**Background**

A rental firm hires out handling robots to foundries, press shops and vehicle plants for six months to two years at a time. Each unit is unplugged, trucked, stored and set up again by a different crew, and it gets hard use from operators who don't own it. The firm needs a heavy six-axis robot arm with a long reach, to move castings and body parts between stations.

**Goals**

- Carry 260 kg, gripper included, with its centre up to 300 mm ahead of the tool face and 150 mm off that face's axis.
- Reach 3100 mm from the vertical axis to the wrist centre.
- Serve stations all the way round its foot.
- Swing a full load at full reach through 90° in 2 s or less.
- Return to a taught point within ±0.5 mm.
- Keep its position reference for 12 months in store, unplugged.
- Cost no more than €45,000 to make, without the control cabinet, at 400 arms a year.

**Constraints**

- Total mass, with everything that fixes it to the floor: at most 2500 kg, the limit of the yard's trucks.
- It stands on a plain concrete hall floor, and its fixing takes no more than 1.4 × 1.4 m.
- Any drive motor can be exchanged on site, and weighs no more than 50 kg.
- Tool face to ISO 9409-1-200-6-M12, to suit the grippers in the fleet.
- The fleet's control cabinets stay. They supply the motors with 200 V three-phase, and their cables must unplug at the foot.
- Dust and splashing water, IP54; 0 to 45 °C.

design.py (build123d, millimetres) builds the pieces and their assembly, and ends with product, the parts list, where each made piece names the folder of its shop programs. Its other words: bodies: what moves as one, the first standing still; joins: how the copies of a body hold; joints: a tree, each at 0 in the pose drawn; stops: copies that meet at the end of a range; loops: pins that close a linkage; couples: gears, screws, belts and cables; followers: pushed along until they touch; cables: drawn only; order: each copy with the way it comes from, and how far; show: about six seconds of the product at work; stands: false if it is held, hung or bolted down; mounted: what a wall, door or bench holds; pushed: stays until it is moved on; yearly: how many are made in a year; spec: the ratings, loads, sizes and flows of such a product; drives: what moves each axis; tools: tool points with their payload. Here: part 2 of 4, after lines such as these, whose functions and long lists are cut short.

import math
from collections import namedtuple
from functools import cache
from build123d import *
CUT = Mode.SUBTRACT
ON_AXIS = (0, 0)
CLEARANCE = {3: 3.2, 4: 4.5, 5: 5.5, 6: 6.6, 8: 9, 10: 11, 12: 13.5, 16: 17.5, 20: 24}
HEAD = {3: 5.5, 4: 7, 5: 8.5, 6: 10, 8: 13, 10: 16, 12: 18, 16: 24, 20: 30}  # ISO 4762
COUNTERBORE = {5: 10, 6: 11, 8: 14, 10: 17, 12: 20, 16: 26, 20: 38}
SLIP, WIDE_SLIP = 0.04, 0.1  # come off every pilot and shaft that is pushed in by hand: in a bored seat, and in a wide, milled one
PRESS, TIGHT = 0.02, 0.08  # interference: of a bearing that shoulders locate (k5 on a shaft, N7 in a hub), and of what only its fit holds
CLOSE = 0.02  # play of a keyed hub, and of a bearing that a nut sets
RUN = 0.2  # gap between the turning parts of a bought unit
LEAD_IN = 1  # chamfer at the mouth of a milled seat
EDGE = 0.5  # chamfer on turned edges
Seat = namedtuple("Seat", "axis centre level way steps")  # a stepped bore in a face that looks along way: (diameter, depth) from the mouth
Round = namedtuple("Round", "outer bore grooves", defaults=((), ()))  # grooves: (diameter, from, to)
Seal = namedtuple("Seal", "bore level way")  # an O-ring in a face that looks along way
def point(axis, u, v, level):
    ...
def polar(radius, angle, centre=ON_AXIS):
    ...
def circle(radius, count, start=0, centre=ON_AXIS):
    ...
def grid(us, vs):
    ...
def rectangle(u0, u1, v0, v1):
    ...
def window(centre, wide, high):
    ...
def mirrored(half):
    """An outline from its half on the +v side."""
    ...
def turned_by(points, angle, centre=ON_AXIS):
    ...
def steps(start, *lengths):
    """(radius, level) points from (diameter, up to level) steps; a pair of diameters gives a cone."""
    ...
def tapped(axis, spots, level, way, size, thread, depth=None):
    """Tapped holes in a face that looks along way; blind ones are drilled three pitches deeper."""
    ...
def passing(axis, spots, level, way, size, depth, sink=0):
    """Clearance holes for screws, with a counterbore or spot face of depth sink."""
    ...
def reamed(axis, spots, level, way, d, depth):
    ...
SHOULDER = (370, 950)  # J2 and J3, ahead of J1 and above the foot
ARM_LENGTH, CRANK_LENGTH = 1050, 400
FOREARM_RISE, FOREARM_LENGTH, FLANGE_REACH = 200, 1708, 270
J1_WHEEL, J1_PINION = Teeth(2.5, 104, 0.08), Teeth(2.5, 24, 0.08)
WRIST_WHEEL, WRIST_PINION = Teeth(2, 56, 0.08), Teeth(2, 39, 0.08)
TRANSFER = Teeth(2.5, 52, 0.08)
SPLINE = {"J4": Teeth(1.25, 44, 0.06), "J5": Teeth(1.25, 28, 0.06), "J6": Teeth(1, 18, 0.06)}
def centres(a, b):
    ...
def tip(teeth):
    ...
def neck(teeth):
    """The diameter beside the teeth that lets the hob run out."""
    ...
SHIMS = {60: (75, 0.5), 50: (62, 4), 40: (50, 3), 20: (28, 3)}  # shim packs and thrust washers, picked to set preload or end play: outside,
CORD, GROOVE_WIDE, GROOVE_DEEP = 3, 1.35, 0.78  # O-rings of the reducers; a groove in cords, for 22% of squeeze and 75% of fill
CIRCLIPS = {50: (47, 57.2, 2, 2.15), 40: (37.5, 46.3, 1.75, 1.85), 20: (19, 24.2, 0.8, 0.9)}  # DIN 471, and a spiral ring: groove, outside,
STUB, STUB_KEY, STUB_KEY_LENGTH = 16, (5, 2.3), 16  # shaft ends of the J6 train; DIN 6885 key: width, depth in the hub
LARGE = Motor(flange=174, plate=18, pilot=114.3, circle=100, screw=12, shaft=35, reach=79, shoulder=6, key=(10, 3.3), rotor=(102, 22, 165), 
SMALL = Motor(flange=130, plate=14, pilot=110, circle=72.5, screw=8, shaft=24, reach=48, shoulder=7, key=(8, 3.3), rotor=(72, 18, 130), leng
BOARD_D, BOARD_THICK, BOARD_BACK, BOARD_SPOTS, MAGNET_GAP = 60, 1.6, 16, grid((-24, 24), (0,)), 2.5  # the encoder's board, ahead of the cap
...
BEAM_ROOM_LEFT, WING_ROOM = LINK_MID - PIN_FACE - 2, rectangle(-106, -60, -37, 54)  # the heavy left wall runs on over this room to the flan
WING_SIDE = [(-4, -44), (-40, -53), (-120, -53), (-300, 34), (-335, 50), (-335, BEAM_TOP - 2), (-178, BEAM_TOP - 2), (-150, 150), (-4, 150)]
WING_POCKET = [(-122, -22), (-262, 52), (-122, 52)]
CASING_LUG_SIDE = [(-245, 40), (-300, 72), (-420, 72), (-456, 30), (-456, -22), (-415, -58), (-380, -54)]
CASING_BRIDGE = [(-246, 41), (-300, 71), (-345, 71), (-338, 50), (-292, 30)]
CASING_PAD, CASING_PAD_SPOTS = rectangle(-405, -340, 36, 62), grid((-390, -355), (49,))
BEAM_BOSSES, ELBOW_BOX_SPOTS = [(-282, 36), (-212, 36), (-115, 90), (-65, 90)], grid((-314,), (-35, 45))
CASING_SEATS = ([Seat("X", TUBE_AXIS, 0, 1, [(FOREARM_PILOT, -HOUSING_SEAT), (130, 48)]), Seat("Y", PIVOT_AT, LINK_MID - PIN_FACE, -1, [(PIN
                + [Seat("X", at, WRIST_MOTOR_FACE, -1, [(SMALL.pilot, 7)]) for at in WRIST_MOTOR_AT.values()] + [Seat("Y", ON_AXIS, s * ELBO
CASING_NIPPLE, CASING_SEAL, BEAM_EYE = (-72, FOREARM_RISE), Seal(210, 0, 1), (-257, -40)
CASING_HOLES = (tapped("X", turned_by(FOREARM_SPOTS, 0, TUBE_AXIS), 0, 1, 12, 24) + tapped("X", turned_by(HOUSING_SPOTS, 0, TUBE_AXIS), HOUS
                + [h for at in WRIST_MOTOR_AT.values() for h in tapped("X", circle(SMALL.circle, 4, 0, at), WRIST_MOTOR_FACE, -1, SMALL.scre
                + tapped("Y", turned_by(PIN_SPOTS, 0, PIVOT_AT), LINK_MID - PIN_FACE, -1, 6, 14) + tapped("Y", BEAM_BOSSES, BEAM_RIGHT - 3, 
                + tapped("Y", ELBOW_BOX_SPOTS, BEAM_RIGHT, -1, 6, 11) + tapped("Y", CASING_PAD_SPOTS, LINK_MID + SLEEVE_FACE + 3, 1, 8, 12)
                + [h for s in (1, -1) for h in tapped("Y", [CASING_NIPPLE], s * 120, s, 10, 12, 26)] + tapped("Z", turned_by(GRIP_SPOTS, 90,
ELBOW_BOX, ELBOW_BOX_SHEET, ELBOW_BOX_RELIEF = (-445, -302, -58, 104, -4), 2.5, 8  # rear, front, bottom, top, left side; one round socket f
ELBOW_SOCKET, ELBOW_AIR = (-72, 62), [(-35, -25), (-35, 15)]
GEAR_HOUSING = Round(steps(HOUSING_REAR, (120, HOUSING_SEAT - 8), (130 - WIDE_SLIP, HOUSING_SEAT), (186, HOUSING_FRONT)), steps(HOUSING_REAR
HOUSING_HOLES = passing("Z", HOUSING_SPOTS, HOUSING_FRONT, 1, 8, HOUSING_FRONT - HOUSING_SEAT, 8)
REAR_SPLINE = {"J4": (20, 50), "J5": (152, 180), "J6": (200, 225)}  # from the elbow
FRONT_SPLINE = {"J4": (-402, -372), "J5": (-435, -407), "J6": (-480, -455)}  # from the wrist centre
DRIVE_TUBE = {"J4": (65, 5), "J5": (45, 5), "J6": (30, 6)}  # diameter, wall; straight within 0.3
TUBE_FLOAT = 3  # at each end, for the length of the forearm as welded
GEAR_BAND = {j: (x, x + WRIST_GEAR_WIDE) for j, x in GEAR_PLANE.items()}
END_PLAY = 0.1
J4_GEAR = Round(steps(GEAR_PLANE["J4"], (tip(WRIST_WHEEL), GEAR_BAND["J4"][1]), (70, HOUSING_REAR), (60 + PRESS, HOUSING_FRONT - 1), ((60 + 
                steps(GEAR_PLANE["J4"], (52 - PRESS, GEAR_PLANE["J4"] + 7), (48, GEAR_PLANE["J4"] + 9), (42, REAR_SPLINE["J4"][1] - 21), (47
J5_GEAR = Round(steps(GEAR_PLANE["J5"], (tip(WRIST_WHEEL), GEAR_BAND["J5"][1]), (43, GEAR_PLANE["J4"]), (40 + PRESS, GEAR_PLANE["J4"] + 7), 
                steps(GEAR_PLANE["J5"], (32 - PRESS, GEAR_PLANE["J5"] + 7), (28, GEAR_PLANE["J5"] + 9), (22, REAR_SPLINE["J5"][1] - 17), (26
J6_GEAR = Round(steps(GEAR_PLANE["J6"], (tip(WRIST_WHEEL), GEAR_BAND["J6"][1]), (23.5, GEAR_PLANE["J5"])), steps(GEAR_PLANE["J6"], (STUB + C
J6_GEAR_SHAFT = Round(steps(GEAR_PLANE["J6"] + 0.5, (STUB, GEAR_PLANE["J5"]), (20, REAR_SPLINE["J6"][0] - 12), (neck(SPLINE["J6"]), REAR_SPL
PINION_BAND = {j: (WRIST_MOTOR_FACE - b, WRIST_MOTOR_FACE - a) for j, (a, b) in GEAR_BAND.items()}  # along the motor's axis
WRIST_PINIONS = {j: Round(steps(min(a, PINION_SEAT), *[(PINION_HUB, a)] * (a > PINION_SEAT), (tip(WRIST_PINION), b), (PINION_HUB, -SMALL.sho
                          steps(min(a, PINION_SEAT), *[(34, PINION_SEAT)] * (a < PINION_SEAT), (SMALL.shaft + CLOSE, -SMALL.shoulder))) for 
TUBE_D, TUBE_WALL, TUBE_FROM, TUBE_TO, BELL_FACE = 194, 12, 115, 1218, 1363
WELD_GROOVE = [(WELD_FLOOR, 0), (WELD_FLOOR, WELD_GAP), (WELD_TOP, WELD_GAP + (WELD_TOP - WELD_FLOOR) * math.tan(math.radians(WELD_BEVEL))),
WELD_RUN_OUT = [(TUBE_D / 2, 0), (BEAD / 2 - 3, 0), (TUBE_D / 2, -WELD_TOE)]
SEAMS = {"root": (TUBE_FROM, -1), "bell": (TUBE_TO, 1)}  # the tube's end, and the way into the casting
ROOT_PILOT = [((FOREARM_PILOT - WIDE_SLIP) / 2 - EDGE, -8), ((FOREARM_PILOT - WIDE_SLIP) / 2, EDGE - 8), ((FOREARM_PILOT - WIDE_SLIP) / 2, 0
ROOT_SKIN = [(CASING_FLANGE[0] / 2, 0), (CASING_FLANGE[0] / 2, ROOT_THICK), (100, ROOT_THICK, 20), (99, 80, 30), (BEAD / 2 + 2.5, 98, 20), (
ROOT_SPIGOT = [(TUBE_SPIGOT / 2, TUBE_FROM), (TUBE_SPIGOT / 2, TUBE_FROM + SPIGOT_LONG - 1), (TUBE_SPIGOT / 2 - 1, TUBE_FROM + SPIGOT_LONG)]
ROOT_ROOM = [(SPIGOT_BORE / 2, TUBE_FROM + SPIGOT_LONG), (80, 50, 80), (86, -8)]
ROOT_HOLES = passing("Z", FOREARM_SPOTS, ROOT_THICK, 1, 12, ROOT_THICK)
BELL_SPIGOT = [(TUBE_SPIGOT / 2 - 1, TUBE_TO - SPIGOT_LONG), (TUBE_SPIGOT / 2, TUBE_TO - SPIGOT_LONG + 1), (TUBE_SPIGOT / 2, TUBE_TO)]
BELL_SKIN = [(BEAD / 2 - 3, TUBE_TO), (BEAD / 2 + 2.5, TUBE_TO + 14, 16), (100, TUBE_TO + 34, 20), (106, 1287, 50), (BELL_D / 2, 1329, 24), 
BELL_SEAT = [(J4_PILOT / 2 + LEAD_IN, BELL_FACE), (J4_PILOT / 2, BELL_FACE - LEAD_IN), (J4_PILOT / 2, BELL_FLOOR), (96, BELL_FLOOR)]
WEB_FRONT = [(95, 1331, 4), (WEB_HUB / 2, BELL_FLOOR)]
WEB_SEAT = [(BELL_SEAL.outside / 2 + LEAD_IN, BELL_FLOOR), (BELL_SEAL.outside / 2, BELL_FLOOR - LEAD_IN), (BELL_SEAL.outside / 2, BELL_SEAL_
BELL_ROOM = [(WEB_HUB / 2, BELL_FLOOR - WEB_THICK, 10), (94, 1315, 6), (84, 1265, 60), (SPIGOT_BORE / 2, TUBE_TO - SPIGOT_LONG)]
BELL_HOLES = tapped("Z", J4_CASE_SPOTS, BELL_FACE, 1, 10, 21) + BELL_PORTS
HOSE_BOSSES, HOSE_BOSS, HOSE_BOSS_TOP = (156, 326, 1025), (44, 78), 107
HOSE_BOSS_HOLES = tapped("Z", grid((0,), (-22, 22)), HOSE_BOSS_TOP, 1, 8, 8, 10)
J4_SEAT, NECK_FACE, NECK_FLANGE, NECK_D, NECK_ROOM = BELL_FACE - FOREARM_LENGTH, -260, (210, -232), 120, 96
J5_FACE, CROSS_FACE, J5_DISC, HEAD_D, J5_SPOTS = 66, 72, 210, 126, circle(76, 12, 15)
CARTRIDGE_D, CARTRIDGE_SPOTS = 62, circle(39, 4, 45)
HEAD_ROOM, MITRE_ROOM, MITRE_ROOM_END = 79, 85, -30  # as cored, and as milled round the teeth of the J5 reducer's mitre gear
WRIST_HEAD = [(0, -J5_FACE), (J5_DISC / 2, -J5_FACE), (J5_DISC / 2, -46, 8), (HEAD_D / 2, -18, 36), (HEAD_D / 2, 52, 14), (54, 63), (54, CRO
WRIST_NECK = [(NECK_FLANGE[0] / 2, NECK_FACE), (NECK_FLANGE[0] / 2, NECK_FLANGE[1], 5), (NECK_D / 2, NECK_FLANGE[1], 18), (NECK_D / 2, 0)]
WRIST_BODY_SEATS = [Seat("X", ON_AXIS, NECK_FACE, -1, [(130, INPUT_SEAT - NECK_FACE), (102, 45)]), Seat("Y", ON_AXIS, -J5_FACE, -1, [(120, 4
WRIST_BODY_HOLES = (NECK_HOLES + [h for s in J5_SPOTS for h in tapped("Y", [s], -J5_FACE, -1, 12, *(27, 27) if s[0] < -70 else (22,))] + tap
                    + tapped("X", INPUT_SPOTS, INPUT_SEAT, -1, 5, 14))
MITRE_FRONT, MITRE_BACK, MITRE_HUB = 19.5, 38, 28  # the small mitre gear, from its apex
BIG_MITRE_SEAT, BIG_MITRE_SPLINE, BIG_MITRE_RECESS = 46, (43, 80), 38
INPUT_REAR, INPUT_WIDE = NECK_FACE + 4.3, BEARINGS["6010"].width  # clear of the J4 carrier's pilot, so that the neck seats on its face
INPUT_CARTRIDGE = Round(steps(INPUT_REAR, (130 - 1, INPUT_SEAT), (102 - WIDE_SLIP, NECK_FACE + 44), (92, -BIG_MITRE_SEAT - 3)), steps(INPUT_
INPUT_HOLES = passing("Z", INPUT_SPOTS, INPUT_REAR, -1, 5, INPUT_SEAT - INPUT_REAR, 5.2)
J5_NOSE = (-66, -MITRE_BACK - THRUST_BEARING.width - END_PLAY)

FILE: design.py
J5_INPUT_SHAFT = Round(steps(FRONT_SPLINE["J5"][0], (tip(SPLINE["J5"]), FRONT_SPLINE["J5"][1]), (neck(SPLINE["J5"]), -392), (40, INPUT_REAR), (50 + PRESS, INPUT_REAR + INPUT_WIDE), (56, INPUT_REAR + 30), (46, -BIG_MITRE_SPLINE[1]),
                             (neck(SPLINE["J5"]), J5_NOSE[0]), (tip(SPLINE["J5"]), J5_NOSE[1])), steps(FRONT_SPLINE["J5"][0], (26 - PRESS, FRONT_SPLINE["J5"][0] + 17), (22, J5_NOSE[1] - 17), (26 - PRESS, J5_NOSE[1])))
INPUT_CLIP_AT = FRONT_SPLINE["J5"][0] - SHIMS[20][1] - END_PLAY
J6_INPUT_SHAFT = Round(steps(FRONT_SPLINE["J6"][0], (20, FRONT_SPLINE["J6"][1]), (neck(SPLINE["J6"]), -443), (20, -MITRE_BACK), (STUB, -MITRE_FRONT - 0.5)), (), [(CIRCLIPS[20][0], INPUT_CLIP_AT - CIRCLIPS[20][3], INPUT_CLIP_AT)])
CARTRIDGE_END, TRANSFER_BAND = CROSS_FACE + 12, (90, 110)
CARTRIDGE = Round(steps(MITRE_BACK + 1, (CARTRIDGE_D - SLIP, CROSS_FACE), (95, CARTRIDGE_END)), steps(MITRE_BACK + 1, (47 - PRESS, MITRE_BACK + 14), (41, CARTRIDGE_END - 14), (47 - PRESS, CARTRIDGE_END)))
CARTRIDGE_HOLES = passing("Z", CARTRIDGE_SPOTS, CARTRIDGE_END, 1, 6, 12, 6)
CROSS_SHAFT = Round(steps(MITRE_FRONT + 0.5, (STUB, MITRE_BACK), (20 + PRESS / 2, MITRE_BACK + 14), (25, CARTRIDGE_END - 14), (20 + PRESS / 2, CARTRIDGE_END), (STUB - CLOSE, TRANSFER_BAND[1] - 0.5)))  # seats and ends are ground
TRANSFER_GEAR = Round(steps(CARTRIDGE_END, (28, TRANSFER_BAND[0]), (tip(TRANSFER), TRANSFER_BAND[1])), steps(CARTRIDGE_END, (STUB + CLOSE, TRANSFER_BAND[1])))
KEY_AT = {"mitre": 29, "transfer": 97, "gear": GEAR_PLANE["J6"] + 10}

RING_FACE, ROUND_D, J5_PILOT, J5_FLANGE, COVER_FACE = 120, 282, 224, 140, 165
COVER_SPOTS = circle(127, 12, 15)
J5_CASE = Round(steps(70, (J5_PILOT - WIDE_SLIP, RING_FACE), (278, J5_FLANGE), (200 - WIDE_SLIP, J5_FLANGE + 4)), steps(70, (190 + RUN, 76), (206 + RUN, 128), (190 + RUN, J5_FLANGE + RUN), (40 + RUN, J5_FLANGE + 4)))
J5_CARRIER = Round(steps(J5_FACE - 3.5, (120 - SLIP, J5_FACE), (190, 76.1), (206, 127.9), (190, J5_FLANGE)), steps(J5_FACE - 3.5, (108, J5_FACE), (76, 82), (40 + RUN, 100), (48 + RUN, 110), (40 + RUN, J5_FLANGE)))
J5_INPUT_BAND = (44, BIG_MITRE_SPLINE[1] + 0.2)
J5_INPUT = Round(steps(J5_INPUT_BAND[0], (tip(SPLINE["J5"]), J5_INPUT_BAND[1]), (40, 100.1), (48, 109.9), (40, J5_FLANGE + 3)))
J5_CASE_SEALS, J5_CARRIER_SEALS = [Seal(230, RING_FACE, -1), Seal(210, J5_FLANGE, 1)], [Seal(170, J5_FACE, -1)]
J5_CASE_HOLES = passing("Z", COVER_SPOTS, J5_FLANGE, 1, 10, J5_FLANGE - RING_FACE) + reamed("Z", J5_SPOTS, J5_FLANGE + 4, 1, COUNTERBORE[12], 4)
J5_CARRIER_HOLES = passing("Z", J5_SPOTS, J5_FLANGE, 1, 12, J5_FLANGE - J5_FACE, 13)
ROUND_COVER = Round(steps(J5_FLANGE, (ROUND_D, COVER_FACE - 4), ((ROUND_D, ROUND_D - 8), COVER_FACE)), steps(J5_FLANGE, (200, J5_FLANGE + 14)))
COVER_BOLT_HOLES = passing("Z", COVER_SPOTS, COVER_FACE, 1, 10, COVER_FACE - J5_FLANGE, 11)
ROUND_COVER_HOLES = COVER_BOLT_HOLES + tapped("Z", [ON_AXIS], COVER_FACE, 1, 10, 11, 11)

J6_APEX, J6_FACE, J6_PILOT, J6_BLOCK = (centres(TRANSFER, TRANSFER), 0), 208, 136, (210, 162)
OBLONG, OBLONG_CORNER, OBLONG_UNDER, OBLONG_FACE, OBLONG_COVER = rectangle(-82, J6_FACE - 1, -82, 82), 34, CROSS_FACE + 2, 120, 10
OBLONG_SPOTS = grid((-60, 186), (-61, 61)) + grid((38, 92), (-72, 72))
OBLONG_HOLES = passing("Z", [(-x, z) for x, z in OBLONG_SPOTS], OBLONG_COVER, 1, 6, OBLONG_COVER, 6)
TILT_RING = [(100, -RING_FACE), (ROUND_D / 2, -RING_FACE), (ROUND_D / 2, -92), (134, -86), (124, -82), (122, -J5_FACE - 2), (100, -J5_FACE - 2)]
TILT_WEB = mirrored([(190, 66), (150, 74), (70, 110)])
J6_CASE_SPOTS = [polar(89, a) for a in range(0, 360, 30) if a % 180]
TILT_SEATS = [Seat("Y", ON_AXIS, -RING_FACE, -1, [(J5_PILOT, RING_FACE - J5_FACE - 2)]), Seat("X", ON_AXIS, J6_FACE, 1, [(J6_PILOT, 28)]),
              Seat("Y", ON_AXIS, CARTRIDGE_END, 1, [(110, 10)]), Seat("Y", J6_APEX, CARTRIDGE_END, 1, [(96, 12), (CARTRIDGE_D, 48)])]
TILT_OUTLET, TILT_OUTLET_FACE = (142, 0), -49  # the wrist's grease goes in at the round cover, and leaves under the last mitre gears
TILT_HOLES = (tapped("Y", COVER_SPOTS, -RING_FACE, -1, 10, 24, 28) + tapped("X", J6_CASE_SPOTS, J6_FACE, 1, 10, 19) + tapped("Y", OBLONG_SPOTS, OBLONG_FACE, 1, 6, 15)
              + tapped("Y", turned_by(CARTRIDGE_SPOTS, 0, J6_APEX), CROSS_FACE, 1, 6, 12) + tapped("Z", [TILT_OUTLET], TILT_OUTLET_FACE, -1, 10, 14, 24))
FLANGE_SEAT = 246
J6_CASE = Round(steps(182, (J6_PILOT - SLIP, J6_FACE), (204, FLANGE_SEAT - 3)), steps(182, (110, 214), (152, 236), (140 + RUN, FLANGE_SEAT - 3)))
J6_CARRIER = Round(steps(184, (110 - RUN, 214.1), (152 - RUN, 235.9), (140, FLANGE_SEAT), (70 - SLIP, FLANGE_SEAT + 4)), steps(184, (24 + RUN, 200), (32 + RUN, 210), (24 + RUN, 235)))
J6_INPUT = Round(steps(J6_APEX[0] + MITRE_FRONT + 0.5, (STUB, J6_APEX[0] + MITRE_BACK), (24, 200.1), (32, 209.9), (24, 233)))
J6_CASE_SEALS = [Seal(140, J6_FACE, -1)]
J6_CASE_HOLES = passing("Z", J6_CASE_SPOTS, FLANGE_SEAT - 3, 1, 10, FLANGE_SEAT - 3 - J6_FACE, 11)
FLANGE_SPOTS = circle(54, 18)
J6_CARRIER_HOLES = tapped("Z", FLANGE_SPOTS, FLANGE_SEAT, 1, 8, 16)
# ISO 9409-1-200-6-M12
TOOL_FLANGE = Round(steps(FLANGE_SEAT, (224, 254), ((224, 250), 259), (250, FLANGE_REACH)), steps(FLANGE_SEAT, (70, FLANGE_REACH - 8), (125, FLANGE_REACH)))
FLANGE_BOLT_HOLES = passing("Z", FLANGE_SPOTS, FLANGE_REACH - 8, 1, 8, FLANGE_REACH - 8 - FLANGE_SEAT, 8)
FLANGE_HOLES = FLANGE_BOLT_HOLES + tapped("Z", circle(100, 6), FLANGE_REACH, 1, 12, 24, 24) + reamed("Z", [polar(100, 90)], FLANGE_REACH, 1, 12, 14)

# ---------------------------------------------------------------- features


def plane(axis, level=0, centre=ON_AXIS):
    return Plane(point(axis, *centre, level), point(axis, 1, 0, 0), {"X": (1, 0, 0), "Y": (0, -1, 0), "Z": (0, 0, 1)}[axis])


def outline(points, r=0):
    """A polygon with corners of radius r; a point's third number is a radius of its own."""
    with BuildSketch(mode=Mode.PRIVATE) as sketch:
        Polygon(*[p[:2] for p in points], align=None)
        for p in points:
            if radius := p[2] if len(p) > 2 else r:
                fillet(sketch.vertices().sort_by_distance((*p[:2], 0))[0], radius)
    return sketch.sketch


def prism(axis, points, start, end, r=0, draft=0, edge=0, both=False, inset=0):
    """An outline extruded from start to end, with draft, and its far (or both) edges rounded."""
    way = Vector(point(axis, 0, 0, 1 if end > start else -1))
    with BuildPart(mode=Mode.PRIVATE) as part:
        with BuildSketch(plane(axis, start)):
            add(outline(points, r))
            if inset:
                offset(amount=-inset)
        extrude(amount=abs(end - start), dir=way, taper=draft)
        if edge:
            ends = part.faces().filter_by(Axis((0, 0, 0), way)).sort_by(Axis((0, 0, 0), way))
            fillet([e for f in ([ends[0], ends[-1]] if both else ends[-1:]) for e in f.edges()], edge)
    return part.part


def revolved(axis, centre, points, r=0):
    """(radius, level) points turned about an axis."""
    across, along = Vector(point(axis, 1, 0, 0)), Vector(point(axis, 0, 0, 1))
    with BuildPart(mode=Mode.PRIVATE) as part:
        with BuildSketch(Plane(point(axis, *centre, 0), across, across.cross(along))):
            add(outline(points, r))
        revolve(axis=Axis(point(axis, *centre, 0), along))
    return part.part


def drum(axis, centre, d, start, end, edge=0, draft=0):
    """A cylinder with draft toward its end, and a rounded edge there."""
    return revolved(axis, centre, [(0, start), (d / 2, start), (d / 2 - abs(end - start) * math.tan(math.radians(draft)), end, edge), (0, end)])


def blend(r, shape):
    """Joins a shape to the casting, with a fillet where the two meet."""
    add(shape)
    fillet(edges(Select.NEW), r)


def filled(points):
    return [(0, points[0][1]), *points, (0, points[-1][1])]


def sector(radius, first, last):
    return [ON_AXIS, *[polar(radius, first + (last - first) * k / 4) for k in range(5)]]


def seat_room(seat, stock=0):
    """What a seat takes away; with stock, what its core leaves free."""
    level = lambda depth: seat.level - seat.way * depth
    first = seat.steps[0][0] / 2
    points = [(first - stock, level(-stock))] if stock else [(first + LEAD_IN, level(0)), (first, level(LEAD_IN))]
    for (d, depth), after in zip(seat.steps, [*seat.steps[1:], None]):
        points.append((d / 2 - stock, level(depth - stock * bool(after))))
        if after:
            points.append((after[0] / 2 - stock, level(depth - stock)))
    return revolved(seat.axis, seat.centre, filled(points))


def bore(seats):
    for seat in seats:
        add(seat_room(seat), mode=CUT)


def drill(holes):
    """Threads stand plain at their major diameter."""
    tools = []
    for h in holes:
        wide = [(h.size / 2, 0), (h.size / 2, h.thread)] if h.thread else [(COUNTERBORE[h.size] / 2, 0), (COUNTERBORE[h.size] / 2, h.sink)] if h.sink else []
        start = wide[-1][1] if wide else 0
        narrow = [(h.d / 2, start), (h.d / 2, h.depth)] * (h.depth > start)
        tools.append(Plane(h.at, z_dir=h.along) * hole_room(tuple(wide + narrow)))
    add(tools, mode=CUT)


@cache
def hole_room(points):
    return revolved("Z", ON_AXIS, filled(list(points)))


def broken(points, side):
    """A turned contour (side 1: outside, -1: bore) with a chamfer on every square edge that stands out."""
    path = [(points[0][0] - 2 * side, points[0][1]), *points, (points[-1][0] - 2 * side, points[-1][1])]
    out = []
    for a, b, c in zip(path, path[1:], path[2:]):
        u, v = Vector(b) - Vector(a), Vector(c) - Vector(b)
        if abs(u.dot(v)) < 1e-9 and side * u.cross(v).Z > 0 and min(u.length, v.length) > 2 * EDGE:
            out += [tuple(Vector(b) - u.normalized() * EDGE)[:2], tuple(Vector(b) + v.normalized() * EDGE)[:2]]
        else:
            out.append(b)
    return out


def contours(shape):
    """Outside and bore of a round piece as turned. Edges beside a neck and at a blind bore's floor stay square."""
    outer = shape.outer
    kept = [p for k, p in enumerate(outer) if p[0] >= min(max(q[0] for q in outer[:k + 1]), max(q[0] for q in outer[k:]))]
    necks = [(a[0] * 2, a[1], b[1]) for a, b in zip(outer, outer[1:]) if a not in kept and b not in kept and a[0] == b[0]]
    for d, z0, z1 in necks:
        top = min(max(q[0] for q in outer if q[1] <= z0), max(q[0] for q in outer if q[1] >= z1))
        kept += [(top, z0), (top, z1)]
    rising = lambda p: p[0] if p[1] <= max(outer)[1] - 1e-9 else -p[0]
    hull = sorted(set(kept), key=lambda p: (p[1], rising(p))) if necks else list(outer)
    hull = [b for a, b, c in zip([None, *hull], hull, [*hull[1:], None]) if not (a and c and a[0] == b[0] == c[0])]
    inner = broken(shape.bore, -1) if shape.bore else []
    if inner and shape.bore[0][1] > outer[0][1]:
        inner = [shape.bore[0], *inner[2:]]
    if inner and shape.bore[-1][1] < outer[-1][1]:
        inner = [*inner[:-2], shape.bore[-1]]
    return broken(hull, 1), inner, [*necks, *shape.grooves]


def turn(shape):
    outer, inner, grooves = contours(shape)
    add(revolved("Z", ON_AXIS, filled(outer)))
    if inner:
        add(revolved("Z", ON_AXIS, filled(inner)), mode=CUT)
    for d, z0, z1 in grooves:
        add(revolved("Z", ON_AXIS, rectangle(d / 2, max(outer)[0] + 1, z0, z1)), mode=CUT)


def half_tooth(teeth, radius, count=None):
    """Half the angle of an involute tooth at a radius, in degrees; pressure angle 20."""
    pitch = teeth.module * (count or teeth.count) / 2
    involute = lambda a: math.tan(a) - a
    pressure = math.acos(min(pitch * math.cos(math.radians(20)) / radius, 1))
    return math.degrees((math.pi * teeth.module / 2 - teeth.backlash) / (2 * pitch) + involute(math.radians(20)) - involute(pressure))


def cut_teeth(teeth, start, end):
    """Involute gaps, with a tooth on +X."""
    pitch, m, gap = teeth.module * teeth.count / 2, teeth.module, 180 / teeth.count
    flank = [(r, gap - half_tooth(teeth, r)) for r in (pitch - 1.25 * m, pitch, pitch + 1.2 * m)]
    with BuildSketch(Plane.XY.offset(start), mode=Mode.PRIVATE) as gaps:
        for k in range(teeth.count):
            up, down = ([polar(r, (2 * k + 1) * gap + s * a) for r, a in flank] for s in (1, -1))
            add(Face(Wire([Edge.make_three_point_arc(*down), Edge.make_line(down[2], up[2]), Edge.make_three_point_arc(*up[::-1]), Edge.make_line(up[0], down[0])])), mode=Mode.ADD)
    extrude(gaps.sketch, amount=end - start, dir=(0, 0, 1), mode=CUT)


def spline_bore(teeth):
    """The broached outline that takes a splined shaft."""
    pitch, loose = teeth.module * teeth.count / 2, teeth._replace(backlash=-0.12)
    flank = [(r, half_tooth(loose, r)) for r in (pitch - 0.2, pitch + teeth.module + 0.15)]
    return [polar(r, 360 * k / teeth.count + s * a) for k in range(teeth.count) for s in (-1, 1) for r, a in flank[::-s]]


def keyway(shaft, key, start, end):
    add(prism("Z", rectangle(0, shaft / 2 + key[1], -key[0] / 2, key[0] / 2), start, end), mode=CUT)


def key_bar(shaft, key, level, length):
    """DIN 6885 form A, in its seat on the shaft's +X side."""
    with BuildPart(mode=Mode.PRIVATE) as part:
        with BuildSketch(plane("X", shaft / 2 - 0.6 * key[0], (0, level))):
            SlotOverall(length, key[0], rotation=90)
        extrude(amount=0.6 * key[0] + key[1] - 0.3)
    return part.part


def end_holes(shape, size, ways):
    return [h for way in ways for h in tapped("Z", [ON_AXIS], shape.outer[0 if way < 0 else -1][1], way, size, 2 * size + 2)]


def seal_groove(seal, axis="Z", centre=ON_AXIS, cord=CORD):
    add(revolved(axis, centre, rectangle(seal.bore / 2, seal.bore / 2 + GROOVE_WIDE * cord, seal.level, seal.level - seal.way * GROOVE_DEEP * cord)), mode=CUT)


def make_round(shape, holes=(), teeth=(), key=None, seats=(), seals=()):
    """A turned piece: holes, bands of teeth (teeth, from, to), a keyway (shaft, key), key seats and grooves for O-rings."""
    with BuildPart() as part:
        turn(shape)
        for seal in seals:
            seal_groove(seal)
        for band in teeth:
            cut_teeth(*band)
        if key:
            keyway(*key, shape.bore[0][1], shape.bore[-1][1])
        for level in seats:
            add(key_bar(STUB, STUB_KEY, level, STUB_KEY_LENGTH), mode=CUT)
        if holes:
            drill(holes)
    return part.part


def machined(casting, seats, holes):
    with BuildPart() as part:
        add(casting)
        bore(seats)
        drill(holes)
    return part.part


# ---------------------------------------------------------------- castings


def base_casting():
    deep, half, high = BASE_NOTCH
    with BuildPart() as part:
        add(prism("Z", BASE_OUTLINE, 0, DECK, r=16, draft=1, edge=8))
        blend(10, prism("Z", FOOT_OUTLINE, 0, FOOT_HIGH, r=12, draft=2, edge=4))
        blend(10, revolved("Z", ON_AXIS, [(215, DECK - 4), *BASE_COLLAR[1:-1], (215, COLLAR_TOP)]))
        add(prism("Z", BASE_ROOM, 0, DECK - BASE_WALL, r=20, draft=1.5, edge=10), mode=CUT)
        add(revolved("Z", ON_AXIS, filled([(205, DECK), (222, 180), (222, COLLAR_TOP)])), mode=CUT)
        add(drum("Z", ON_AXIS, 140, DECK - BASE_WALL - 2, PIPE_SEAT))
        add(prism("Z", STOP_OUTLINE, DECK - 12, STOP_SEAT, r=6))
        add(prism("X", rectangle(-half, half, -20, high), BASE_X + 5, BASE_X - deep, r=8), mode=CUT)
        blend(2.5, prism("Y", SIDE_PAD, 10 - BASE_Y, -SIDE_FACE, r=8))
        for side in (1, -1):
            blend(2.5, prism("Y", LIFT_PAD, side * (BASE_Y - 10), side * SIDE_FACE, r=8))
        blend(2.5, prism("X", REAR_PAD, 10 - BASE_X, REAR_FACE, r=8))
        add(prism("Y", SIDE_WINDOW, 40 - BASE_Y, -SIDE_FACE, r=20), mode=CUT)
        add(prism("X", REAR_WINDOW, 40 - BASE_X, REAR_FACE, r=20), mode=CUT)
    return part.part


def make_base():
    return machined(base_casting(), BASE_SEATS, BASE_HOLES)


def connector_box_casting():
    with BuildPart() as part:
        add(prism("X", BOX_OUTLINE, BOX_END, REAR_FACE, r=14, draft=1))
        add(prism("X", BOX_ROOM, BOX_END, REAR_FACE - BOX_FLOOR, r=14, draft=1.5, edge=5), mode=CUT)
        add(prism("X", REAR_WINDOW, REAR_FACE - BOX_FLOOR, REAR_FACE, r=20, draft=3), mode=CUT)
    return part.part


def make_connector_box():
    return machined(connector_box_casting(), [], BOX_HOLES)


def table_casting():
    with BuildPart() as part:
        add(revolved("Z", ON_AXIS, [(0, TABLE_UNDER), (TABLE_D / 2, TABLE_UNDER), (TABLE_D / 2 - 1, TABLE_TOP), (TABLE_RING, TABLE_TOP), (TABLE_RING - 3, TABLE_TOP - 2), (DOME[0] + 3, TABLE_TOP - 2, 6), (*DOME, 16),
                                    (DOME_BOSS[0] + 4, DOME[1], 4), DOME_BOSS, (0, DOME_BOSS[1])]))
        add(drum("Z", ON_AXIS, 2 * TABLE_RELIEF[0], TABLE_TOP - 2, TABLE_TOP) & prism("Z", sector(400, J1_MOTOR_ANGLE - TABLE_RELIEF[1], J1_MOTOR_ANGLE + TABLE_RELIEF[1]), TABLE_TOP - 2, TABLE_TOP)
            - drum("Z", ON_AXIS, 400, TABLE_TOP - 2, TABLE_TOP), mode=CUT)
        add(prism("Z", turned_by(rectangle(-PEDESTAL - 2, PEDESTAL + 2, -PEDESTAL - 2, PEDESTAL + 2), J1_MOTOR_ANGLE, J1_MOTOR_AT), TABLE_TOP - 4, J1_MOTOR_LEVEL, r=16, draft=1))
        add(drum("Z", ON_AXIS, 2 * DOME_ROOM[0] + 4, TABLE_UNDER, DOME_ROOM[1], edge=8, draft=1), mode=CUT)
        add(drum("Z", J1_MOTOR_AT, 2 * PEDESTAL_ROOM[0], TABLE_TOP + 2, PEDESTAL_ROOM[1], edge=6), mode=CUT)
    return part.part


def make_table():
    return machined(table_casting(), TABLE_SEATS, TABLE_HOLES)


def dog_casting():
    with BuildPart() as part:
        add(prism("Z", DOG_PLATE, DOG_UNDER, DOG_UNDER + 14, r=6, draft=2))
        add(prism("Z", DOG_BLOCK, DOG_UNDER + 10, TABLE_UNDER, r=6, draft=2))
        blend(5, prism("Z", rectangle(330, DOG_TIP[1] - 4, -8, 8), DOG_UNDER + 10, TABLE_UNDER - 8, r=4, draft=2))
        add(prism("Y", [(338, TABLE_UNDER - 8), (DOG_TIP[1], DOG_UNDER + 18), (DOG_TIP[1], TABLE_UNDER), (338, TABLE_UNDER)], -10, 10), mode=CUT)
    return part.part


def make_stop_dog():
    return machined(dog_casting(), [], DOG_HOLES)


def front_chamfers(inset):
    """The two bevels between the turret's leaning front and its cheeks."""
    slope = Vector(NOSE[0] - CHIN[0], 0, NOSE[1] - CHIN[1]).normalized()
    back, wide = FRONT_CHAMFER
    front = Plane((CHIN[0], 0, CHIN[1]), (slope.Z, 0, -slope.X), slope)
    lean = inset * math.hypot(back, wide) / back
    return [front * prism("Z", [(back, s * (CHEEK - 2 * wide - lean)), (back, s * (CHEEK + wide)), (-2 * back, s * (CHEEK + wide - lean))], -200, 450 if inset else 380) for s in (1, -1)]


def skirt_plan(inset, start, end):
    """The round wall behind the cheeks, with its bulge round the J1 motor."""
    with BuildPart(mode=Mode.PRIVATE) as part:
        add(drum("Z", ON_AXIS, 2 * (BULGE - inset), start, end))
        add(prism("Z", turned_by(rectangle(0, 400, inset - BULGE_HALF, BULGE_HALF - inset), J1_MOTOR_ANGLE), start, end), mode=Mode.INTERSECT)
        add(drum("Z", ON_AXIS, 2 * (SKIRT - inset), start, end))
        fillet(part.edges().filter_by(Axis.Z).filter_by(lambda e: e.center().Y < -50), 26 - inset if inset else 20)
    return part.part

def turret_casting():
    with BuildPart(mode=Mode.PRIVATE) as room:
        add(prism("Y", TURRET_SIDE_ROOM, -CHEEK, CHEEK))
        add(prism("Z", TURRET_PLAN_ROOM, TURRET_FLANGE, 1300), mode=Mode.INTERSECT)
        add(front_chamfers(TURRET_WALL), mode=CUT)
    with BuildPart(mode=Mode.PRIVATE) as pocket:
        add(drum("Z", ON_AXIS, 562, TURRET_FLANGE, 450))
        add(prism("Z", TURRET_PLAN_ROOM, TURRET_FLANGE, 450), mode=Mode.INTERSECT)
    with BuildPart(mode=Mode.PRIVATE) as skirt:
        add(skirt_plan(0, TURRET_FLANGE - 4, SKIRT_TOP))
        add(prism("Z", rectangle(EAR_END + 8, 400, -400, 400), TURRET_FLANGE - 4, SKIRT_TOP), mode=CUT)
        add(prism("X", SKIRT_NOTCH, -400, -100), mode=CUT)
    with BuildPart() as part:
        add(prism("Y", TURRET_SIDE, 2 - CHEEK, CHEEK - 2, edge=6, both=True))
        add(prism("Z", TURRET_PLAN, 390, 1100), mode=Mode.INTERSECT)
        add(front_chamfers(0), mode=CUT)
        add(revolved("Z", ON_AXIS, filled([(TABLE_RING - 6, TABLE_TOP + 3), (TABLE_RING - 3, TABLE_TOP), (TURRET_D / 2, TABLE_TOP), (TURRET_D / 2, TURRET_FLANGE, 4)])))
        add(drum("Z", ON_AXIS, TURRET_D + 12, TURRET_FLANGE - 6, BOX_UNDER + 4) & prism("Z", rectangle(104, 400, -280, 280), TABLE_TOP, 450))
        add([room.part, pocket.part], mode=CUT)
        add(skirt.part)
        add(skirt_plan(17, TABLE_TOP, SKIRT_TOP), mode=CUT)
        for side in (1, -1):
            blend(5, revolved("Y", SHOULDER, [(0, side * CHEEK), (RING_D / 2, side * CHEEK), (RING_D / 2, side * CHEEK_IN, 6), (0, side * CHEEK_IN)]))
            add(drum("Y", SHOULDER, CHEEK_BORE + 4, side * (CHEEK - 12), side * (CHEEK_IN - 2)), mode=CUT)
            add(prism("Y", CHEEK_WINDOWS[side], side * 190, side * 300, r=14), mode=CUT)
            for pad in FORK_PADS:
                add(prism("Y", pad, side * (CHEEK - 16), side * (CHEEK + 4), r=8))
        for side, spot in STOP_BOSSES:
            add(revolved("Y", spot, filled([(STOP_BOSS_D / 2, side * BUFFER[1], 2), (STOP_BOSS_D / 2, side * BUFFER[2]), (STOP_BOSS_D / 2 + 4, side * (BUFFER[2] + 1)), (STOP_BOSS_D / 2 + 6, side * (CHEEK - 10))])))
        blend(2.5, prism("Y", EAR_PAD, EAR - 4, EAR + 4, r=6))
    return part.part


def make_turret():
    return machined(turret_casting(), TURRET_SEATS, TURRET_HOLES)


def shoulder_plate_casting():
    with BuildPart() as part:
        add(revolved("Z", ON_AXIS, SHOULDER_PLATE))
        for angle in PLATE_GAPS:
            add(prism("Z", turned_by(rectangle(195, 260, -20, 20), angle), PLATE_RIM + 1, PLATE_WEB, draft=20), mode=CUT)
    return part.part


def make_shoulder_plate():
    return machined(shoulder_plate_casting(), [PLATE_SEAT], PLATE_HOLES)


def arm_body(wall):
    """The lower arm's box, or with a wall the room in it."""
    with BuildPart(mode=Mode.PRIVATE) as part:
        add(prism("Y", ARM_SIDE, -250, 250, inset=wall))
        add(prism("X", ARM_FRONT, -250, 250, inset=wall), mode=Mode.INTERSECT)
        fillet(part.edges().filter_by(lambda e: e.bounding_box().size.Z > 0.1), ARM_EDGE - wall * 0.75)
    return part.part


def hub_flange(side, lugs):
    """The flange that a shoulder reducer is bolted to, with the lugs that meet the stops."""
    with BuildPart(mode=Mode.PRIVATE) as part:
        for first, last in lugs:
            add(prism("Y", sector(1.2 * LUG_R, first, last), side * (HUB_BACK + 2), side * (HUB_FACE - 2)))
        add(drum("Y", ON_AXIS, 2 * LUG_R, side * HUB_FACE, side * HUB_BACK), mode=Mode.INTERSECT)
        add(drum("Y", ON_AXIS, HUB_D, side * HUB_FACE, side * HUB_BACK, edge=5))
    return part.part


def lower_arm_casting():
    with BuildPart(mode=Mode.PRIVATE) as room:
        add(arm_body(ARM_WALL))
        add(prism("Y", ABOVE_ROOM, -250, 250), mode=CUT)
        add(drum("Y", ON_AXIS, BARREL_D - 2, -250, 250), mode=CUT)
        add(prism("Y", ARM_RECESS, ARM_RECESS_FLOOR + ARM_WALL - 2, -250, r=8, inset=-20), mode=CUT)
    with BuildPart() as part:
        add(arm_body(0))
        add(hub_flange(-1, ARM_LUGS))
        blend(10, revolved("Y", ON_AXIS, filled([(BARREL_D / 2 + 8, -HUB_BACK - 1), (BARREL_D / 2, 10 - HUB_BACK), (BARREL_D / 2, BARREL_END - 2, 10),
                                                 (BARREL_BOSS / 2 + 2, BARREL_END - 2), (BARREL_BOSS / 2, BARREL_END)])))
        for side, face in ELBOW_FACE.items():
            blend(2.5, drum("Y", ELBOW_AT, ELBOW_BOSS, side * FORK_GAP, side * face))
        add(drum("Y", CAP_EAR, 30, 170, ELBOW_FACE[1]))
        for spot, face in ARM_BOSS_FACE:
            blend(2.5, drum("Y", spot, 42, 19 - face, -face, edge=2))
        add(prism("Y", ARM_RECESS, -170, ARM_RECESS_FLOOR, r=8, draft=15), mode=CUT)
        add(prism("Y", CROTCH, -FORK_GAP, FORK_GAP, edge=18, both=True), mode=CUT)
        add(prism("Y", PRONG_POCKET, -168, 168, r=14), mode=CUT)
        add(room.part, mode=CUT)
        add(revolved("Y", ON_AXIS, filled([(BARREL_ROOM / 2, -HUB_FACE), (BARREL_ROOM / 2, BARREL_END - 22, 10), (BARREL_BOSS / 2 + 2, BARREL_END - 22), (BARREL_BOSS / 2 - 4, BARREL_BOSS_END)])), mode=CUT)
        add(prism("X", BARREL_WINDOW, 60, 200, r=14), mode=CUT)
        add(prism("X", window(ARM_EYE, *GRIP_WINDOW), ARM_REAR - 10, ARM_REAR + 30, r=8), mode=CUT)
        add(prism("X", CROTCH_WINDOW, ARM_REAR - 10, 40, r=24), mode=CUT)
    return part.part


def make_lower_arm():
    return machined(lower_arm_casting(), ARM_SEATS, ARM_HOLES)


def crank_casting():
    near, far = LINK_MID + LUG_GAP, LINK_MID - LUG_GAP
    with BuildPart() as part:
        add(hub_flange(1, [CRANK_LUG]))
        add(revolved("Y", ON_AXIS, filled([(BARREL_D / 2, CRANK_BACK, 10), (BARREL_D / 2, HUB_BACK + 2)])))
        add(prism("Y", CRANK_SIDE, near, HUB_FACE - 4, r=10, edge=5, both=True))
        blend(10, prism("Y", CRANK_RIB, near + 6, CRANK_BACK + 3, r=10, edge=5))
        blend(2.5, prism("Y", CRANK_BRIDGE, near + 8, far - 8, r=6))
        blend(5, prism("Y", CRANK_LUG_SIDE, far - 1, LINK_MID - SLEEVE_FACE + 4, r=10, edge=5, both=True))
        blend(5, drum("Y", PIVOT_AT, LUG_D, near - 0.5, LINK_MID + PIN_FACE))
        blend(5, drum("Y", PIVOT_AT, LUG_D, far, LINK_MID - SLEEVE_FACE, edge=4))
        add(revolved("Y", ON_AXIS, filled([(CRANK_SPIGOT[0] / 2 - EDGE, CRANK_SPIGOT[1]), (CRANK_SPIGOT[0] / 2, CRANK_SPIGOT[1] + EDGE), (CRANK_SPIGOT[0] / 2, CRANK_BEARING_END), (81, CRANK_BEARING_END),
                                           (81, CRANK_BACK)])))
        add(revolved("Y", ON_AXIS, filled([(55, CRANK_SPIGOT[1]), (55, CRANK_WEB, 6), (BARREL_ROOM / 2, CRANK_WEB, 10), (BARREL_ROOM / 2, HUB_FACE)])), mode=CUT)
    return part.part


def make_crank():
    return machined(crank_casting(), CRANK_SEATS, CRANK_HOLES)


def link_casting():
    with BuildPart() as part:
        for side in (1, -1):
            add(prism("Y", LINK_OUTLINE, LINK_MID, LINK_MID + side * LINK_BAR / 2, draft=2, edge=7))
        for z in (0, ARM_LENGTH):
            blend(2.5, revolved("Y", (0, z), filled([(LINK_EYE_D / 2 - 1, LINK_MID - LINK_EYE / 2), (LINK_EYE_D / 2, LINK_MID), (LINK_EYE_D / 2 - 1, LINK_MID + LINK_EYE / 2)])))
        for spot in LINK_BOSSES:
            add(drum("Y", spot, 26, LINK_MID + LINK_BAR / 2 - 4, LINK_MID + LINK_BAR / 2 + 2, draft=10))
    return part.part


def make_link():
    return machined(link_casting(), LINK_SEATS, LINK_HOLES)


def elbow_casing_casting():
    plate_front, flange_back = WRIST_MOTOR_FACE + MOTOR_PLATE, CASING_FLANGE[1]
    with BuildPart() as part:
        add(prism("Y", BEAM_SIDE, BEAM_LEFT, BEAM_RIGHT, r=8, edge=5))
        add(prism("Y", WING_SIDE, BEAM_LEFT, -BEAM_RIGHT, r=8, edge=5))
        add(prism("Y", CASING_BRIDGE, BEAM_LEFT - 10, LINK_MID + LUG_GAP + 10, r=4))
        add(prism("Y", CASING_LUG_SIDE, LINK_MID + LUG_GAP, LINK_MID + SLEEVE_FACE, r=24, edge=5))
        add(prism("Y", [(-300, -50), (-300, 70), (-400, 52), (-400, -52)], BEAM_LEFT - 1, LINK_MID - PIN_FACE + 5, r=6))
        add(drum("Y", PIVOT_AT, LUG_D, BEAM_LEFT, LINK_MID - PIN_FACE))
        blend(2.5, prism("Y", CASING_PAD, LINK_MID + SLEEVE_FACE - 8, LINK_MID + SLEEVE_FACE + 3, r=12))
        blend(10, drum("Y", ON_AXIS, 94, -ELBOW_HUB, ELBOW_HUB))
        add(revolved("X", TUBE_AXIS, filled([(CASING_BARREL / 2, plate_front - 2), (CASING_BARREL / 2, flange_back - 8, 8), (CASING_FLANGE[0] / 2 - 12, flange_back), (CASING_FLANGE[0] / 2, flange_back, 5), (CASING_FLANGE[0] / 2, 0)])))
        add(prism("X", MOTOR_PLATE_OUTLINE, WRIST_MOTOR_FACE, plate_front, r=12, edge=4))
        for joint, at in WRIST_MOTOR_AT.items():
            add(drum("X", at, PINION_BOSS, plate_front - 2, PINION_BOSS_END[joint], edge=10))
        for spot in BEAM_BOSSES:
            add(drum("Y", spot, 36, BEAM_RIGHT + 8, BEAM_RIGHT - 3, edge=2))
        for side in (1, -1):
            blend(5, drum("Y", CASING_NIPPLE, 30, side * 100, side * 120, edge=3))
        add(prism("Y", BEAM_ROOM, BEAM_RIGHT + CASING_WALL, BEAM_ROOM_LEFT, r=10), mode=CUT)
        add(prism("Y", HUB_ROOM, -HUB_ROOM_HALF, BEAM_ROOM_LEFT, r=10, edge=6, both=True), mode=CUT)
        add(prism("Y", WING_ROOM, 0, HUB_ROOM_HALF, r=10, edge=6), mode=CUT)
        add(prism("Z", window(BEAM_EYE, *GRIP_WINDOW[::-1]), BEAM_TOP - 30, BEAM_TOP + 2, r=8), mode=CUT)
        add(prism("Y", WING_POCKET, 128, BEAM_LEFT, r=8, edge=5), mode=CUT)
        add(drum("Y", ON_AXIS, 66, 55 - ELBOW_HUB, ELBOW_HUB - 55), mode=CUT)
        add(revolved("X", TUBE_AXIS, filled([(10, plate_front - 6), (14, plate_front), (CASING_ROOM / 2, plate_front, 8), (CASING_ROOM / 2, -48, 8)])), mode=CUT)
        for joint, at in WRIST_MOTOR_AT.items():
            add(drum("X", at, PINION_ROOM, WRIST_MOTOR_FACE, PINION_BOSS_END[joint] - 14, edge=2), mode=CUT)
    return part.part


def make_elbow_casing():
    with BuildPart() as part:
        add(machined(elbow_casing_casting(), CASING_SEATS, CASING_HOLES))
        seal_groove(CASING_SEAL, "X", TUBE_AXIS)
    return part.part


def wrist_body_casting():
    with BuildPart() as part:
        add(revolved("X", ON_AXIS, filled(WRIST_NECK)))
        blend(10, revolved("Y", ON_AXIS, WRIST_HEAD))
        add(drum("X", ON_AXIS, NECK_ROOM, NECK_FACE, -20, edge=8), mode=CUT)
        add(drum("Y", ON_AXIS, HEAD_ROOM, -J5_FACE, CROSS_FACE - 36, edge=8), mode=CUT)
    return part.part


def make_wrist_body():
    with BuildPart() as part:
        add(machined(wrist_body_casting(), WRIST_BODY_SEATS, WRIST_BODY_HOLES))
        add(drum("Y", ON_AXIS, MITRE_ROOM, -J5_FACE, MITRE_ROOM_END), mode=CUT)
    return part.part


def tilting_housing_casting():
    with BuildPart() as part:
        add(revolved("Y", ON_AXIS, TILT_RING))
        add(prism("Y", TILT_WEB, 4 - RING_FACE, -J5_FACE - 4, r=10, edge=8, both=True))
        blend(10, revolved("X", ON_AXIS, filled([(46, J6_APEX[0] - 6, 10), (50, J6_BLOCK[1] - 8), (J6_BLOCK[0] / 2, J6_BLOCK[1] + 4, 12), (J6_BLOCK[0] / 2, J6_FACE)])))
        add(revolved("Y", J6_APEX, filled([(43, -8, 12), (43, 50), (56, 60), (56, OBLONG_UNDER + 2)])))
        blend(10, prism("Y", OBLONG, OBLONG_FACE, OBLONG_UNDER, r=OBLONG_CORNER, edge=8))
        for centre in (ON_AXIS, J6_APEX):
            add(drum("Y", centre, tip(TRANSFER) + 5, OBLONG_FACE, CARTRIDGE_END, edge=3), mode=CUT)
        add(prism("Y", rectangle(0, J6_APEX[0], -55, 55), OBLONG_FACE, CARTRIDGE_END), mode=CUT)
        add(drum("Y", J6_APEX, CARTRIDGE_D - 4, CARTRIDGE_END, 4, edge=8), mode=CUT)
        add(drum("X", ON_AXIS, 66, J6_FACE, J6_APEX[0] + 6, edge=6), mode=CUT)
    return part.part


def make_tilting_housing():
    return machined(tilting_housing_casting(), TILT_SEATS, TILT_HOLES)


def hose_boss_casting():
    long, wide = HOSE_BOSS
    with BuildPart() as part:
        add(prism("Z", rectangle(-long / 2, long / 2, -wide / 2, wide / 2), TUBE_D / 2 - 12, HOSE_BOSS_TOP, r=long / 2 - 2, edge=4))
        add(drum("X", ON_AXIS, TUBE_D, -long, long), mode=CUT)
    return part.part


def make_hose_boss():
    return machined(hose_boss_casting(), [], HOSE_BOSS_HOLES)


# ---------------------------------------------------------------- plates and sheet


def make_floor_plate():
    return machined(prism("Z", FLOOR_OUTLINE, 0, FLOOR_THICK, r=PAD_CORNER), [], ANCHOR_HOLES)


def make_base_pad():
    return machined(prism("Z", PAD_OUTLINE, 0, PAD_THICK, r=PAD_CORNER), [], PAD_HOLES)


def sheet_face(points, r, screws, size, windows=(), holes=()):
    """A flat outline with clearance holes, rectangular windows and round holes (place, diameter)."""
    with BuildSketch(mode=Mode.PRIVATE) as face:
        add(outline(points, r))
        for at, d in [*((s, CLEARANCE[size]) for s in screws), *holes]:
            with Locations(at):
                Circle(d / 2, mode=CUT)
        for at, wide, high in windows:
            with Locations(at):
                RectangleRounded(wide, high, 3, mode=CUT)
    return face.sketch


def flat(face, thickness, holes=()):
    with BuildPart() as part:
        extrude(face, amount=thickness, dir=(0, 0, 1))
        if holes:
            drill(holes)
    return part.part


def panel_face():
    windows = [(at, wide - 12, high - 30) for at, wide, high in PANEL_SOCKETS] + [(BATTERY_AT, 78, 78)]
    return sheet_face(PANEL_OUTLINE, 12, PANEL_SPOTS, 6, windows, [(s, AIR_FITTING + 0.4) for s in AIR_SPOTS])


def make_connector_panel():
    return flat(panel_face(), PANEL_THICK, PANEL_HOLES)


def side_cover_face():
    return sheet_face(SIDE_PAD, 8, SIDE_SPOTS, 6)


def make_side_cover():
    return flat(side_cover_face(), SIDE_COVER)


def make_warning_plate(m):
    """Its hole takes a screw of the motor, and X points away from the motor's axis."""
    thick, wide, reach = WARNING_PLATE
    return flat(sheet_face(rectangle(m.flange / 2 + 0.5 - m.circle, reach, -wide / 2, wide / 2), 2, [ON_AXIS], m.screw), thick)


def cap_face(ear):
    with BuildSketch(mode=Mode.PRIVATE) as face:
        Circle(ELBOW_BOSS / 2)
        if ear:
            with Locations((0, CAP_EAR[1] - ARM_LENGTH + 10)):
                SlotCenterToCenter(20, 30, rotation=90)
            fillet(face.vertices().filter_by(lambda v: abs(math.hypot(v.X, v.Y) - ELBOW_BOSS / 2) < 0.01 and v.Y < -1), 6)
        with Locations(*CAP_SPOTS):
            Circle(CLEARANCE[6] / 2, mode=CUT)
    return face.sketch


def make_left_elbow_cap():
    return flat(cap_face(True), CAP_THICK)


def make_right_elbow_cap():
    return flat(cap_face(False), CAP_THICK)


def oblong_face():
    return outline([(-x, z) for x, z in OBLONG], OBLONG_CORNER)


def make_oblong_cover():
    return flat(oblong_face(), OBLONG_COVER, OBLONG_HOLES)


def make_elbow_box():
    """One sheet: the right wall, with the rear wall, the roof and the floor folded from it."""
    rear, front, bottom, top, left = ELBOW_BOX
    t, wall = ELBOW_BOX_SHEET, BEAM_RIGHT - ELBOW_BOX_SHEET
    with BuildPart() as part:
        add(prism("X", [(left, top), (wall, top, 2 * t), (wall, bottom, 2 * t), (left, bottom), (left, bottom + t), (wall + t, bottom + t, t), (wall + t, top - t, t), (left, top - t)], rear + ELBOW_BOX_RELIEF, BEAM_END - 4))
        add(prism("Z", [(front, wall), (rear, wall, 2 * t), (rear, left), (rear + t, left), (rear + t, wall + t, t), (front, wall + t)], bottom + ELBOW_BOX_RELIEF, top - ELBOW_BOX_RELIEF))
        for spot in ELBOW_BOX_SPOTS:
            add(drum("Y", spot, CLEARANCE[6], wall, wall + t), mode=CUT)
        for spot, d in [(ELBOW_SOCKET, ROUND_SOCKET), *((s, AIR_FITTING) for s in ELBOW_AIR)]:
            add(drum("X", spot, d + 0.4, rear, rear + t), mode=CUT)
    return part.part


def make_harness_bracket():
    (y, z), t, high = BRACKET_EYE, BRACKET_THICK, GRIP[1]
    side = [(BRACKET_TOE, DOME[1]), (BRACKET_FACE, DOME[1], 2 * t), (BRACKET_FACE, z + high / 2), (BRACKET_FACE - t, z + high / 2), (BRACKET_FACE - t, DOME[1] + t, t), (BRACKET_TOE, DOME[1] + t)]
    with BuildPart() as part:
        add(prism("Y", side, y - BRACKET_WIDE / 2, y + BRACKET_WIDE / 2))
        add(prism("X", window(BRACKET_EYE, *GRIP_WINDOW), BRACKET_FACE - t, BRACKET_FACE, r=3), mode=CUT)
        drill(BRACKET_HOLES + passing("Z", BRACKET_SPOTS, DOME[1] + t, 1, 6, t))
    return part.part


def make_encoder_board():
    with BuildPart() as part:
        with BuildSketch():
            Circle(BOARD_D / 2)
            with Locations(*BOARD_SPOTS):
                Circle(CLEARANCE[3] / 2, mode=CUT)
        extrude(amount=BOARD_THICK)
    return part.part


def make_stop_block():
    return machined(prism("Z", STOP_OUTLINE, STOP_SEAT, STOP_TOP, r=6), [STOP_PIN_SEAT], STOP_BLOCK_HOLES + STOP_PIN_HOLES)


def stop_lever_face():
    with BuildSketch(mode=Mode.PRIVATE) as face:
        with Locations((-STOP_ARM / 2, 0)):
            SlotCenterToCenter(STOP_ARM, STOP_LEVER[2])
    return face.sketch


def make_stop_lever():
    return machined(extrude(stop_lever_face().moved(Pos(0, 0, STOP_LEVER[0])), amount=STOP_LEVER[1] - STOP_LEVER[0]), [STOP_POST_SEAT], STOP_LEVER_HOLES)


# ---------------------------------------------------------------- turned pieces, gears and tubes


def make_stop_post():
    return make_round(STOP_POST)


def make_cable_pipe():
    return make_round(CABLE_PIPE, PIPE_HOLES)


def make_centre_gear():
    return make_round(CENTRE_GEAR, CENTRE_GEAR_HOLES, [(J1_WHEEL, J1_GEAR_LEVEL, J1_GEAR_TOP)])

def make_j1_pinion():
    return make_round(J1_PINION_BLANK, teeth=[(J1_PINION, *J1_PINION_BAND)], key=(LARGE.shaft, LARGE.key))


def make_link_pin():
    return make_round(LINK_PIN, PIN_HOLES)


def make_pin_sleeve():
    return make_round(PIN_SLEEVE)


def make_elbow_shaft():
    return make_round(ELBOW_SHAFT)


def make_elbow_spacer():
    return make_round(ELBOW_SPACER)


def make_gear_housing():
    return make_round(GEAR_HOUSING, HOUSING_HOLES)


def make_wrist_pinion(joint):
    return make_round(WRIST_PINIONS[joint], teeth=[(WRIST_PINION, *PINION_BAND[joint])], key=(SMALL.shaft, SMALL.key))


def make_j4_gear():
    return make_round(J4_GEAR, teeth=[(WRIST_WHEEL, *GEAR_BAND["J4"]), (SPLINE["J4"], *REAR_SPLINE["J4"])])


def make_j5_gear():
    return make_round(J5_GEAR, teeth=[(WRIST_WHEEL, *GEAR_BAND["J5"]), (SPLINE["J5"], *REAR_SPLINE["J5"])])


def make_j6_gear():
    return make_round(J6_GEAR, teeth=[(WRIST_WHEEL, *GEAR_BAND["J6"])], key=(STUB, STUB_KEY))


def make_j6_gear_shaft():
    return make_round(J6_GEAR_SHAFT, end_holes(J6_GEAR_SHAFT, 6, [-1]), [(SPLINE["J6"], *REAR_SPLINE["J6"])], seats=[KEY_AT["gear"]])


def tube_sockets(joint):
    """Where a drive tube is splined: it floats between the ends of the two shafts."""
    front = [FOREARM_LENGTH + x for x in FRONT_SPLINE[joint]]
    return [(REAR_SPLINE[joint][0] + TUBE_FLOAT, REAR_SPLINE[joint][1] + TUBE_FLOAT), (front[0] - TUBE_FLOAT, front[1] - TUBE_FLOAT)]


def make_drive_tube(joint):
    (d, wall), sockets = DRIVE_TUBE[joint], tube_sockets(joint)
    with BuildPart() as part:
        add(revolved("Z", ON_AXIS, rectangle(d / 2 - wall, d / 2, sockets[0][0], sockets[1][1])))
        for start, end in sockets:
            add(prism("Z", spline_bore(SPLINE[joint]), start, end), mode=CUT)
    return part.part


def make_forearm_tube():
    return revolved("Z", ON_AXIS, rectangle(TUBE_D / 2 - TUBE_WALL, TUBE_D / 2, TUBE_FROM, TUBE_TO))


def at_seam(seam, points):
    end, way = SEAMS[seam]
    return [(r, end + way * depth) for r, depth in points]


def tube_end(seam, profile, holes):
    with BuildPart() as part:
        add(revolved("Z", ON_AXIS, profile))
        add(revolved("Z", ON_AXIS, at_seam(seam, WELD_GROOVE)), mode=CUT)
        drill(holes)
    return part.part


def make_root_flange():
    return tube_end("root", ROOT_PILOT + ROOT_SKIN + ROOT_SPIGOT + ROOT_ROOM, ROOT_HOLES)


def make_forearm_bell():
    return tube_end("bell", BELL_SPIGOT + BELL_SKIN + BELL_SEAT + WEB_FRONT + WEB_SEAT + BELL_ROOM, BELL_HOLES)


def make_weld(seam, skin):
    """The weld metal fills the groove to the casting's skin, and runs out on the tube."""
    with BuildPart() as part:
        add(revolved("Z", ON_AXIS, filled(skin)))
        add(revolved("Z", ON_AXIS, at_seam(seam, WELD_GROOVE)), mode=Mode.INTERSECT)
        add(revolved("Z", ON_AXIS, at_seam(seam, WELD_RUN_OUT)))
    return part.part


def make_input_cartridge():
    return make_round(INPUT_CARTRIDGE, INPUT_HOLES)


def make_j5_input_shaft():
    return make_round(J5_INPUT_SHAFT, teeth=[(SPLINE["J5"], *FRONT_SPLINE["J5"]), (SPLINE["J5"], *J5_NOSE)])


def make_j6_input_shaft():
    return make_round(J6_INPUT_SHAFT, end_holes(J6_INPUT_SHAFT, 6, [1]), [(SPLINE["J6"], *FRONT_SPLINE["J6"])], seats=[-KEY_AT["mitre"]])


def make_bevel_cartridge():
    return make_round(CARTRIDGE, CARTRIDGE_HOLES)


def make_cross_shaft():
    return make_round(CROSS_SHAFT, end_holes(CROSS_SHAFT, 6, [-1, 1]), seats=[KEY_AT["mitre"], KEY_AT["transfer"]])


def make_transfer_gear():
    return make_round(TRANSFER_GEAR, teeth=[(TRANSFER, *TRANSFER_BAND)], key=(STUB, STUB_KEY))


def make_round_cover():
    return make_round(ROUND_COVER, ROUND_COVER_HOLES)


def make_tool_flange():
    return make_round(TOOL_FLANGE, FLANGE_HOLES)


# ---------------------------------------------------------------- bought parts

KEY_SIZE = {3: 2.5, 5: 4, 6: 5, 8: 6, 10: 8, 12: 10, 16: 14, 20: 17}


def hexagon(across, start, end):
    return prism("Z", circle(across / math.sqrt(3), 6), start, end)


def ring(bore_d, outside, start, end):
    return revolved("Z", ON_AXIS, rectangle(bore_d / 2, outside / 2, start, end))


@cache
def make_screw(size, length):
    head = HEAD[size] / 2
    with BuildPart() as part:
        add(revolved("Z", ON_AXIS, filled([(size / 2 - 0.6, -length), (size / 2, 0.6 - length), (size / 2, 0), (head, 0), (head, 0.9 * size), (head - 0.1 * size, size)])))
        add(hexagon(KEY_SIZE[size], 0.45 * size, size), mode=CUT)
    return part.part


def make_plug_screw():
    with BuildPart() as part:
        add(drum("Z", ON_AXIS, 10, -10, 0))
        add(hexagon(5, -4, 0), mode=CUT)
    return part.part
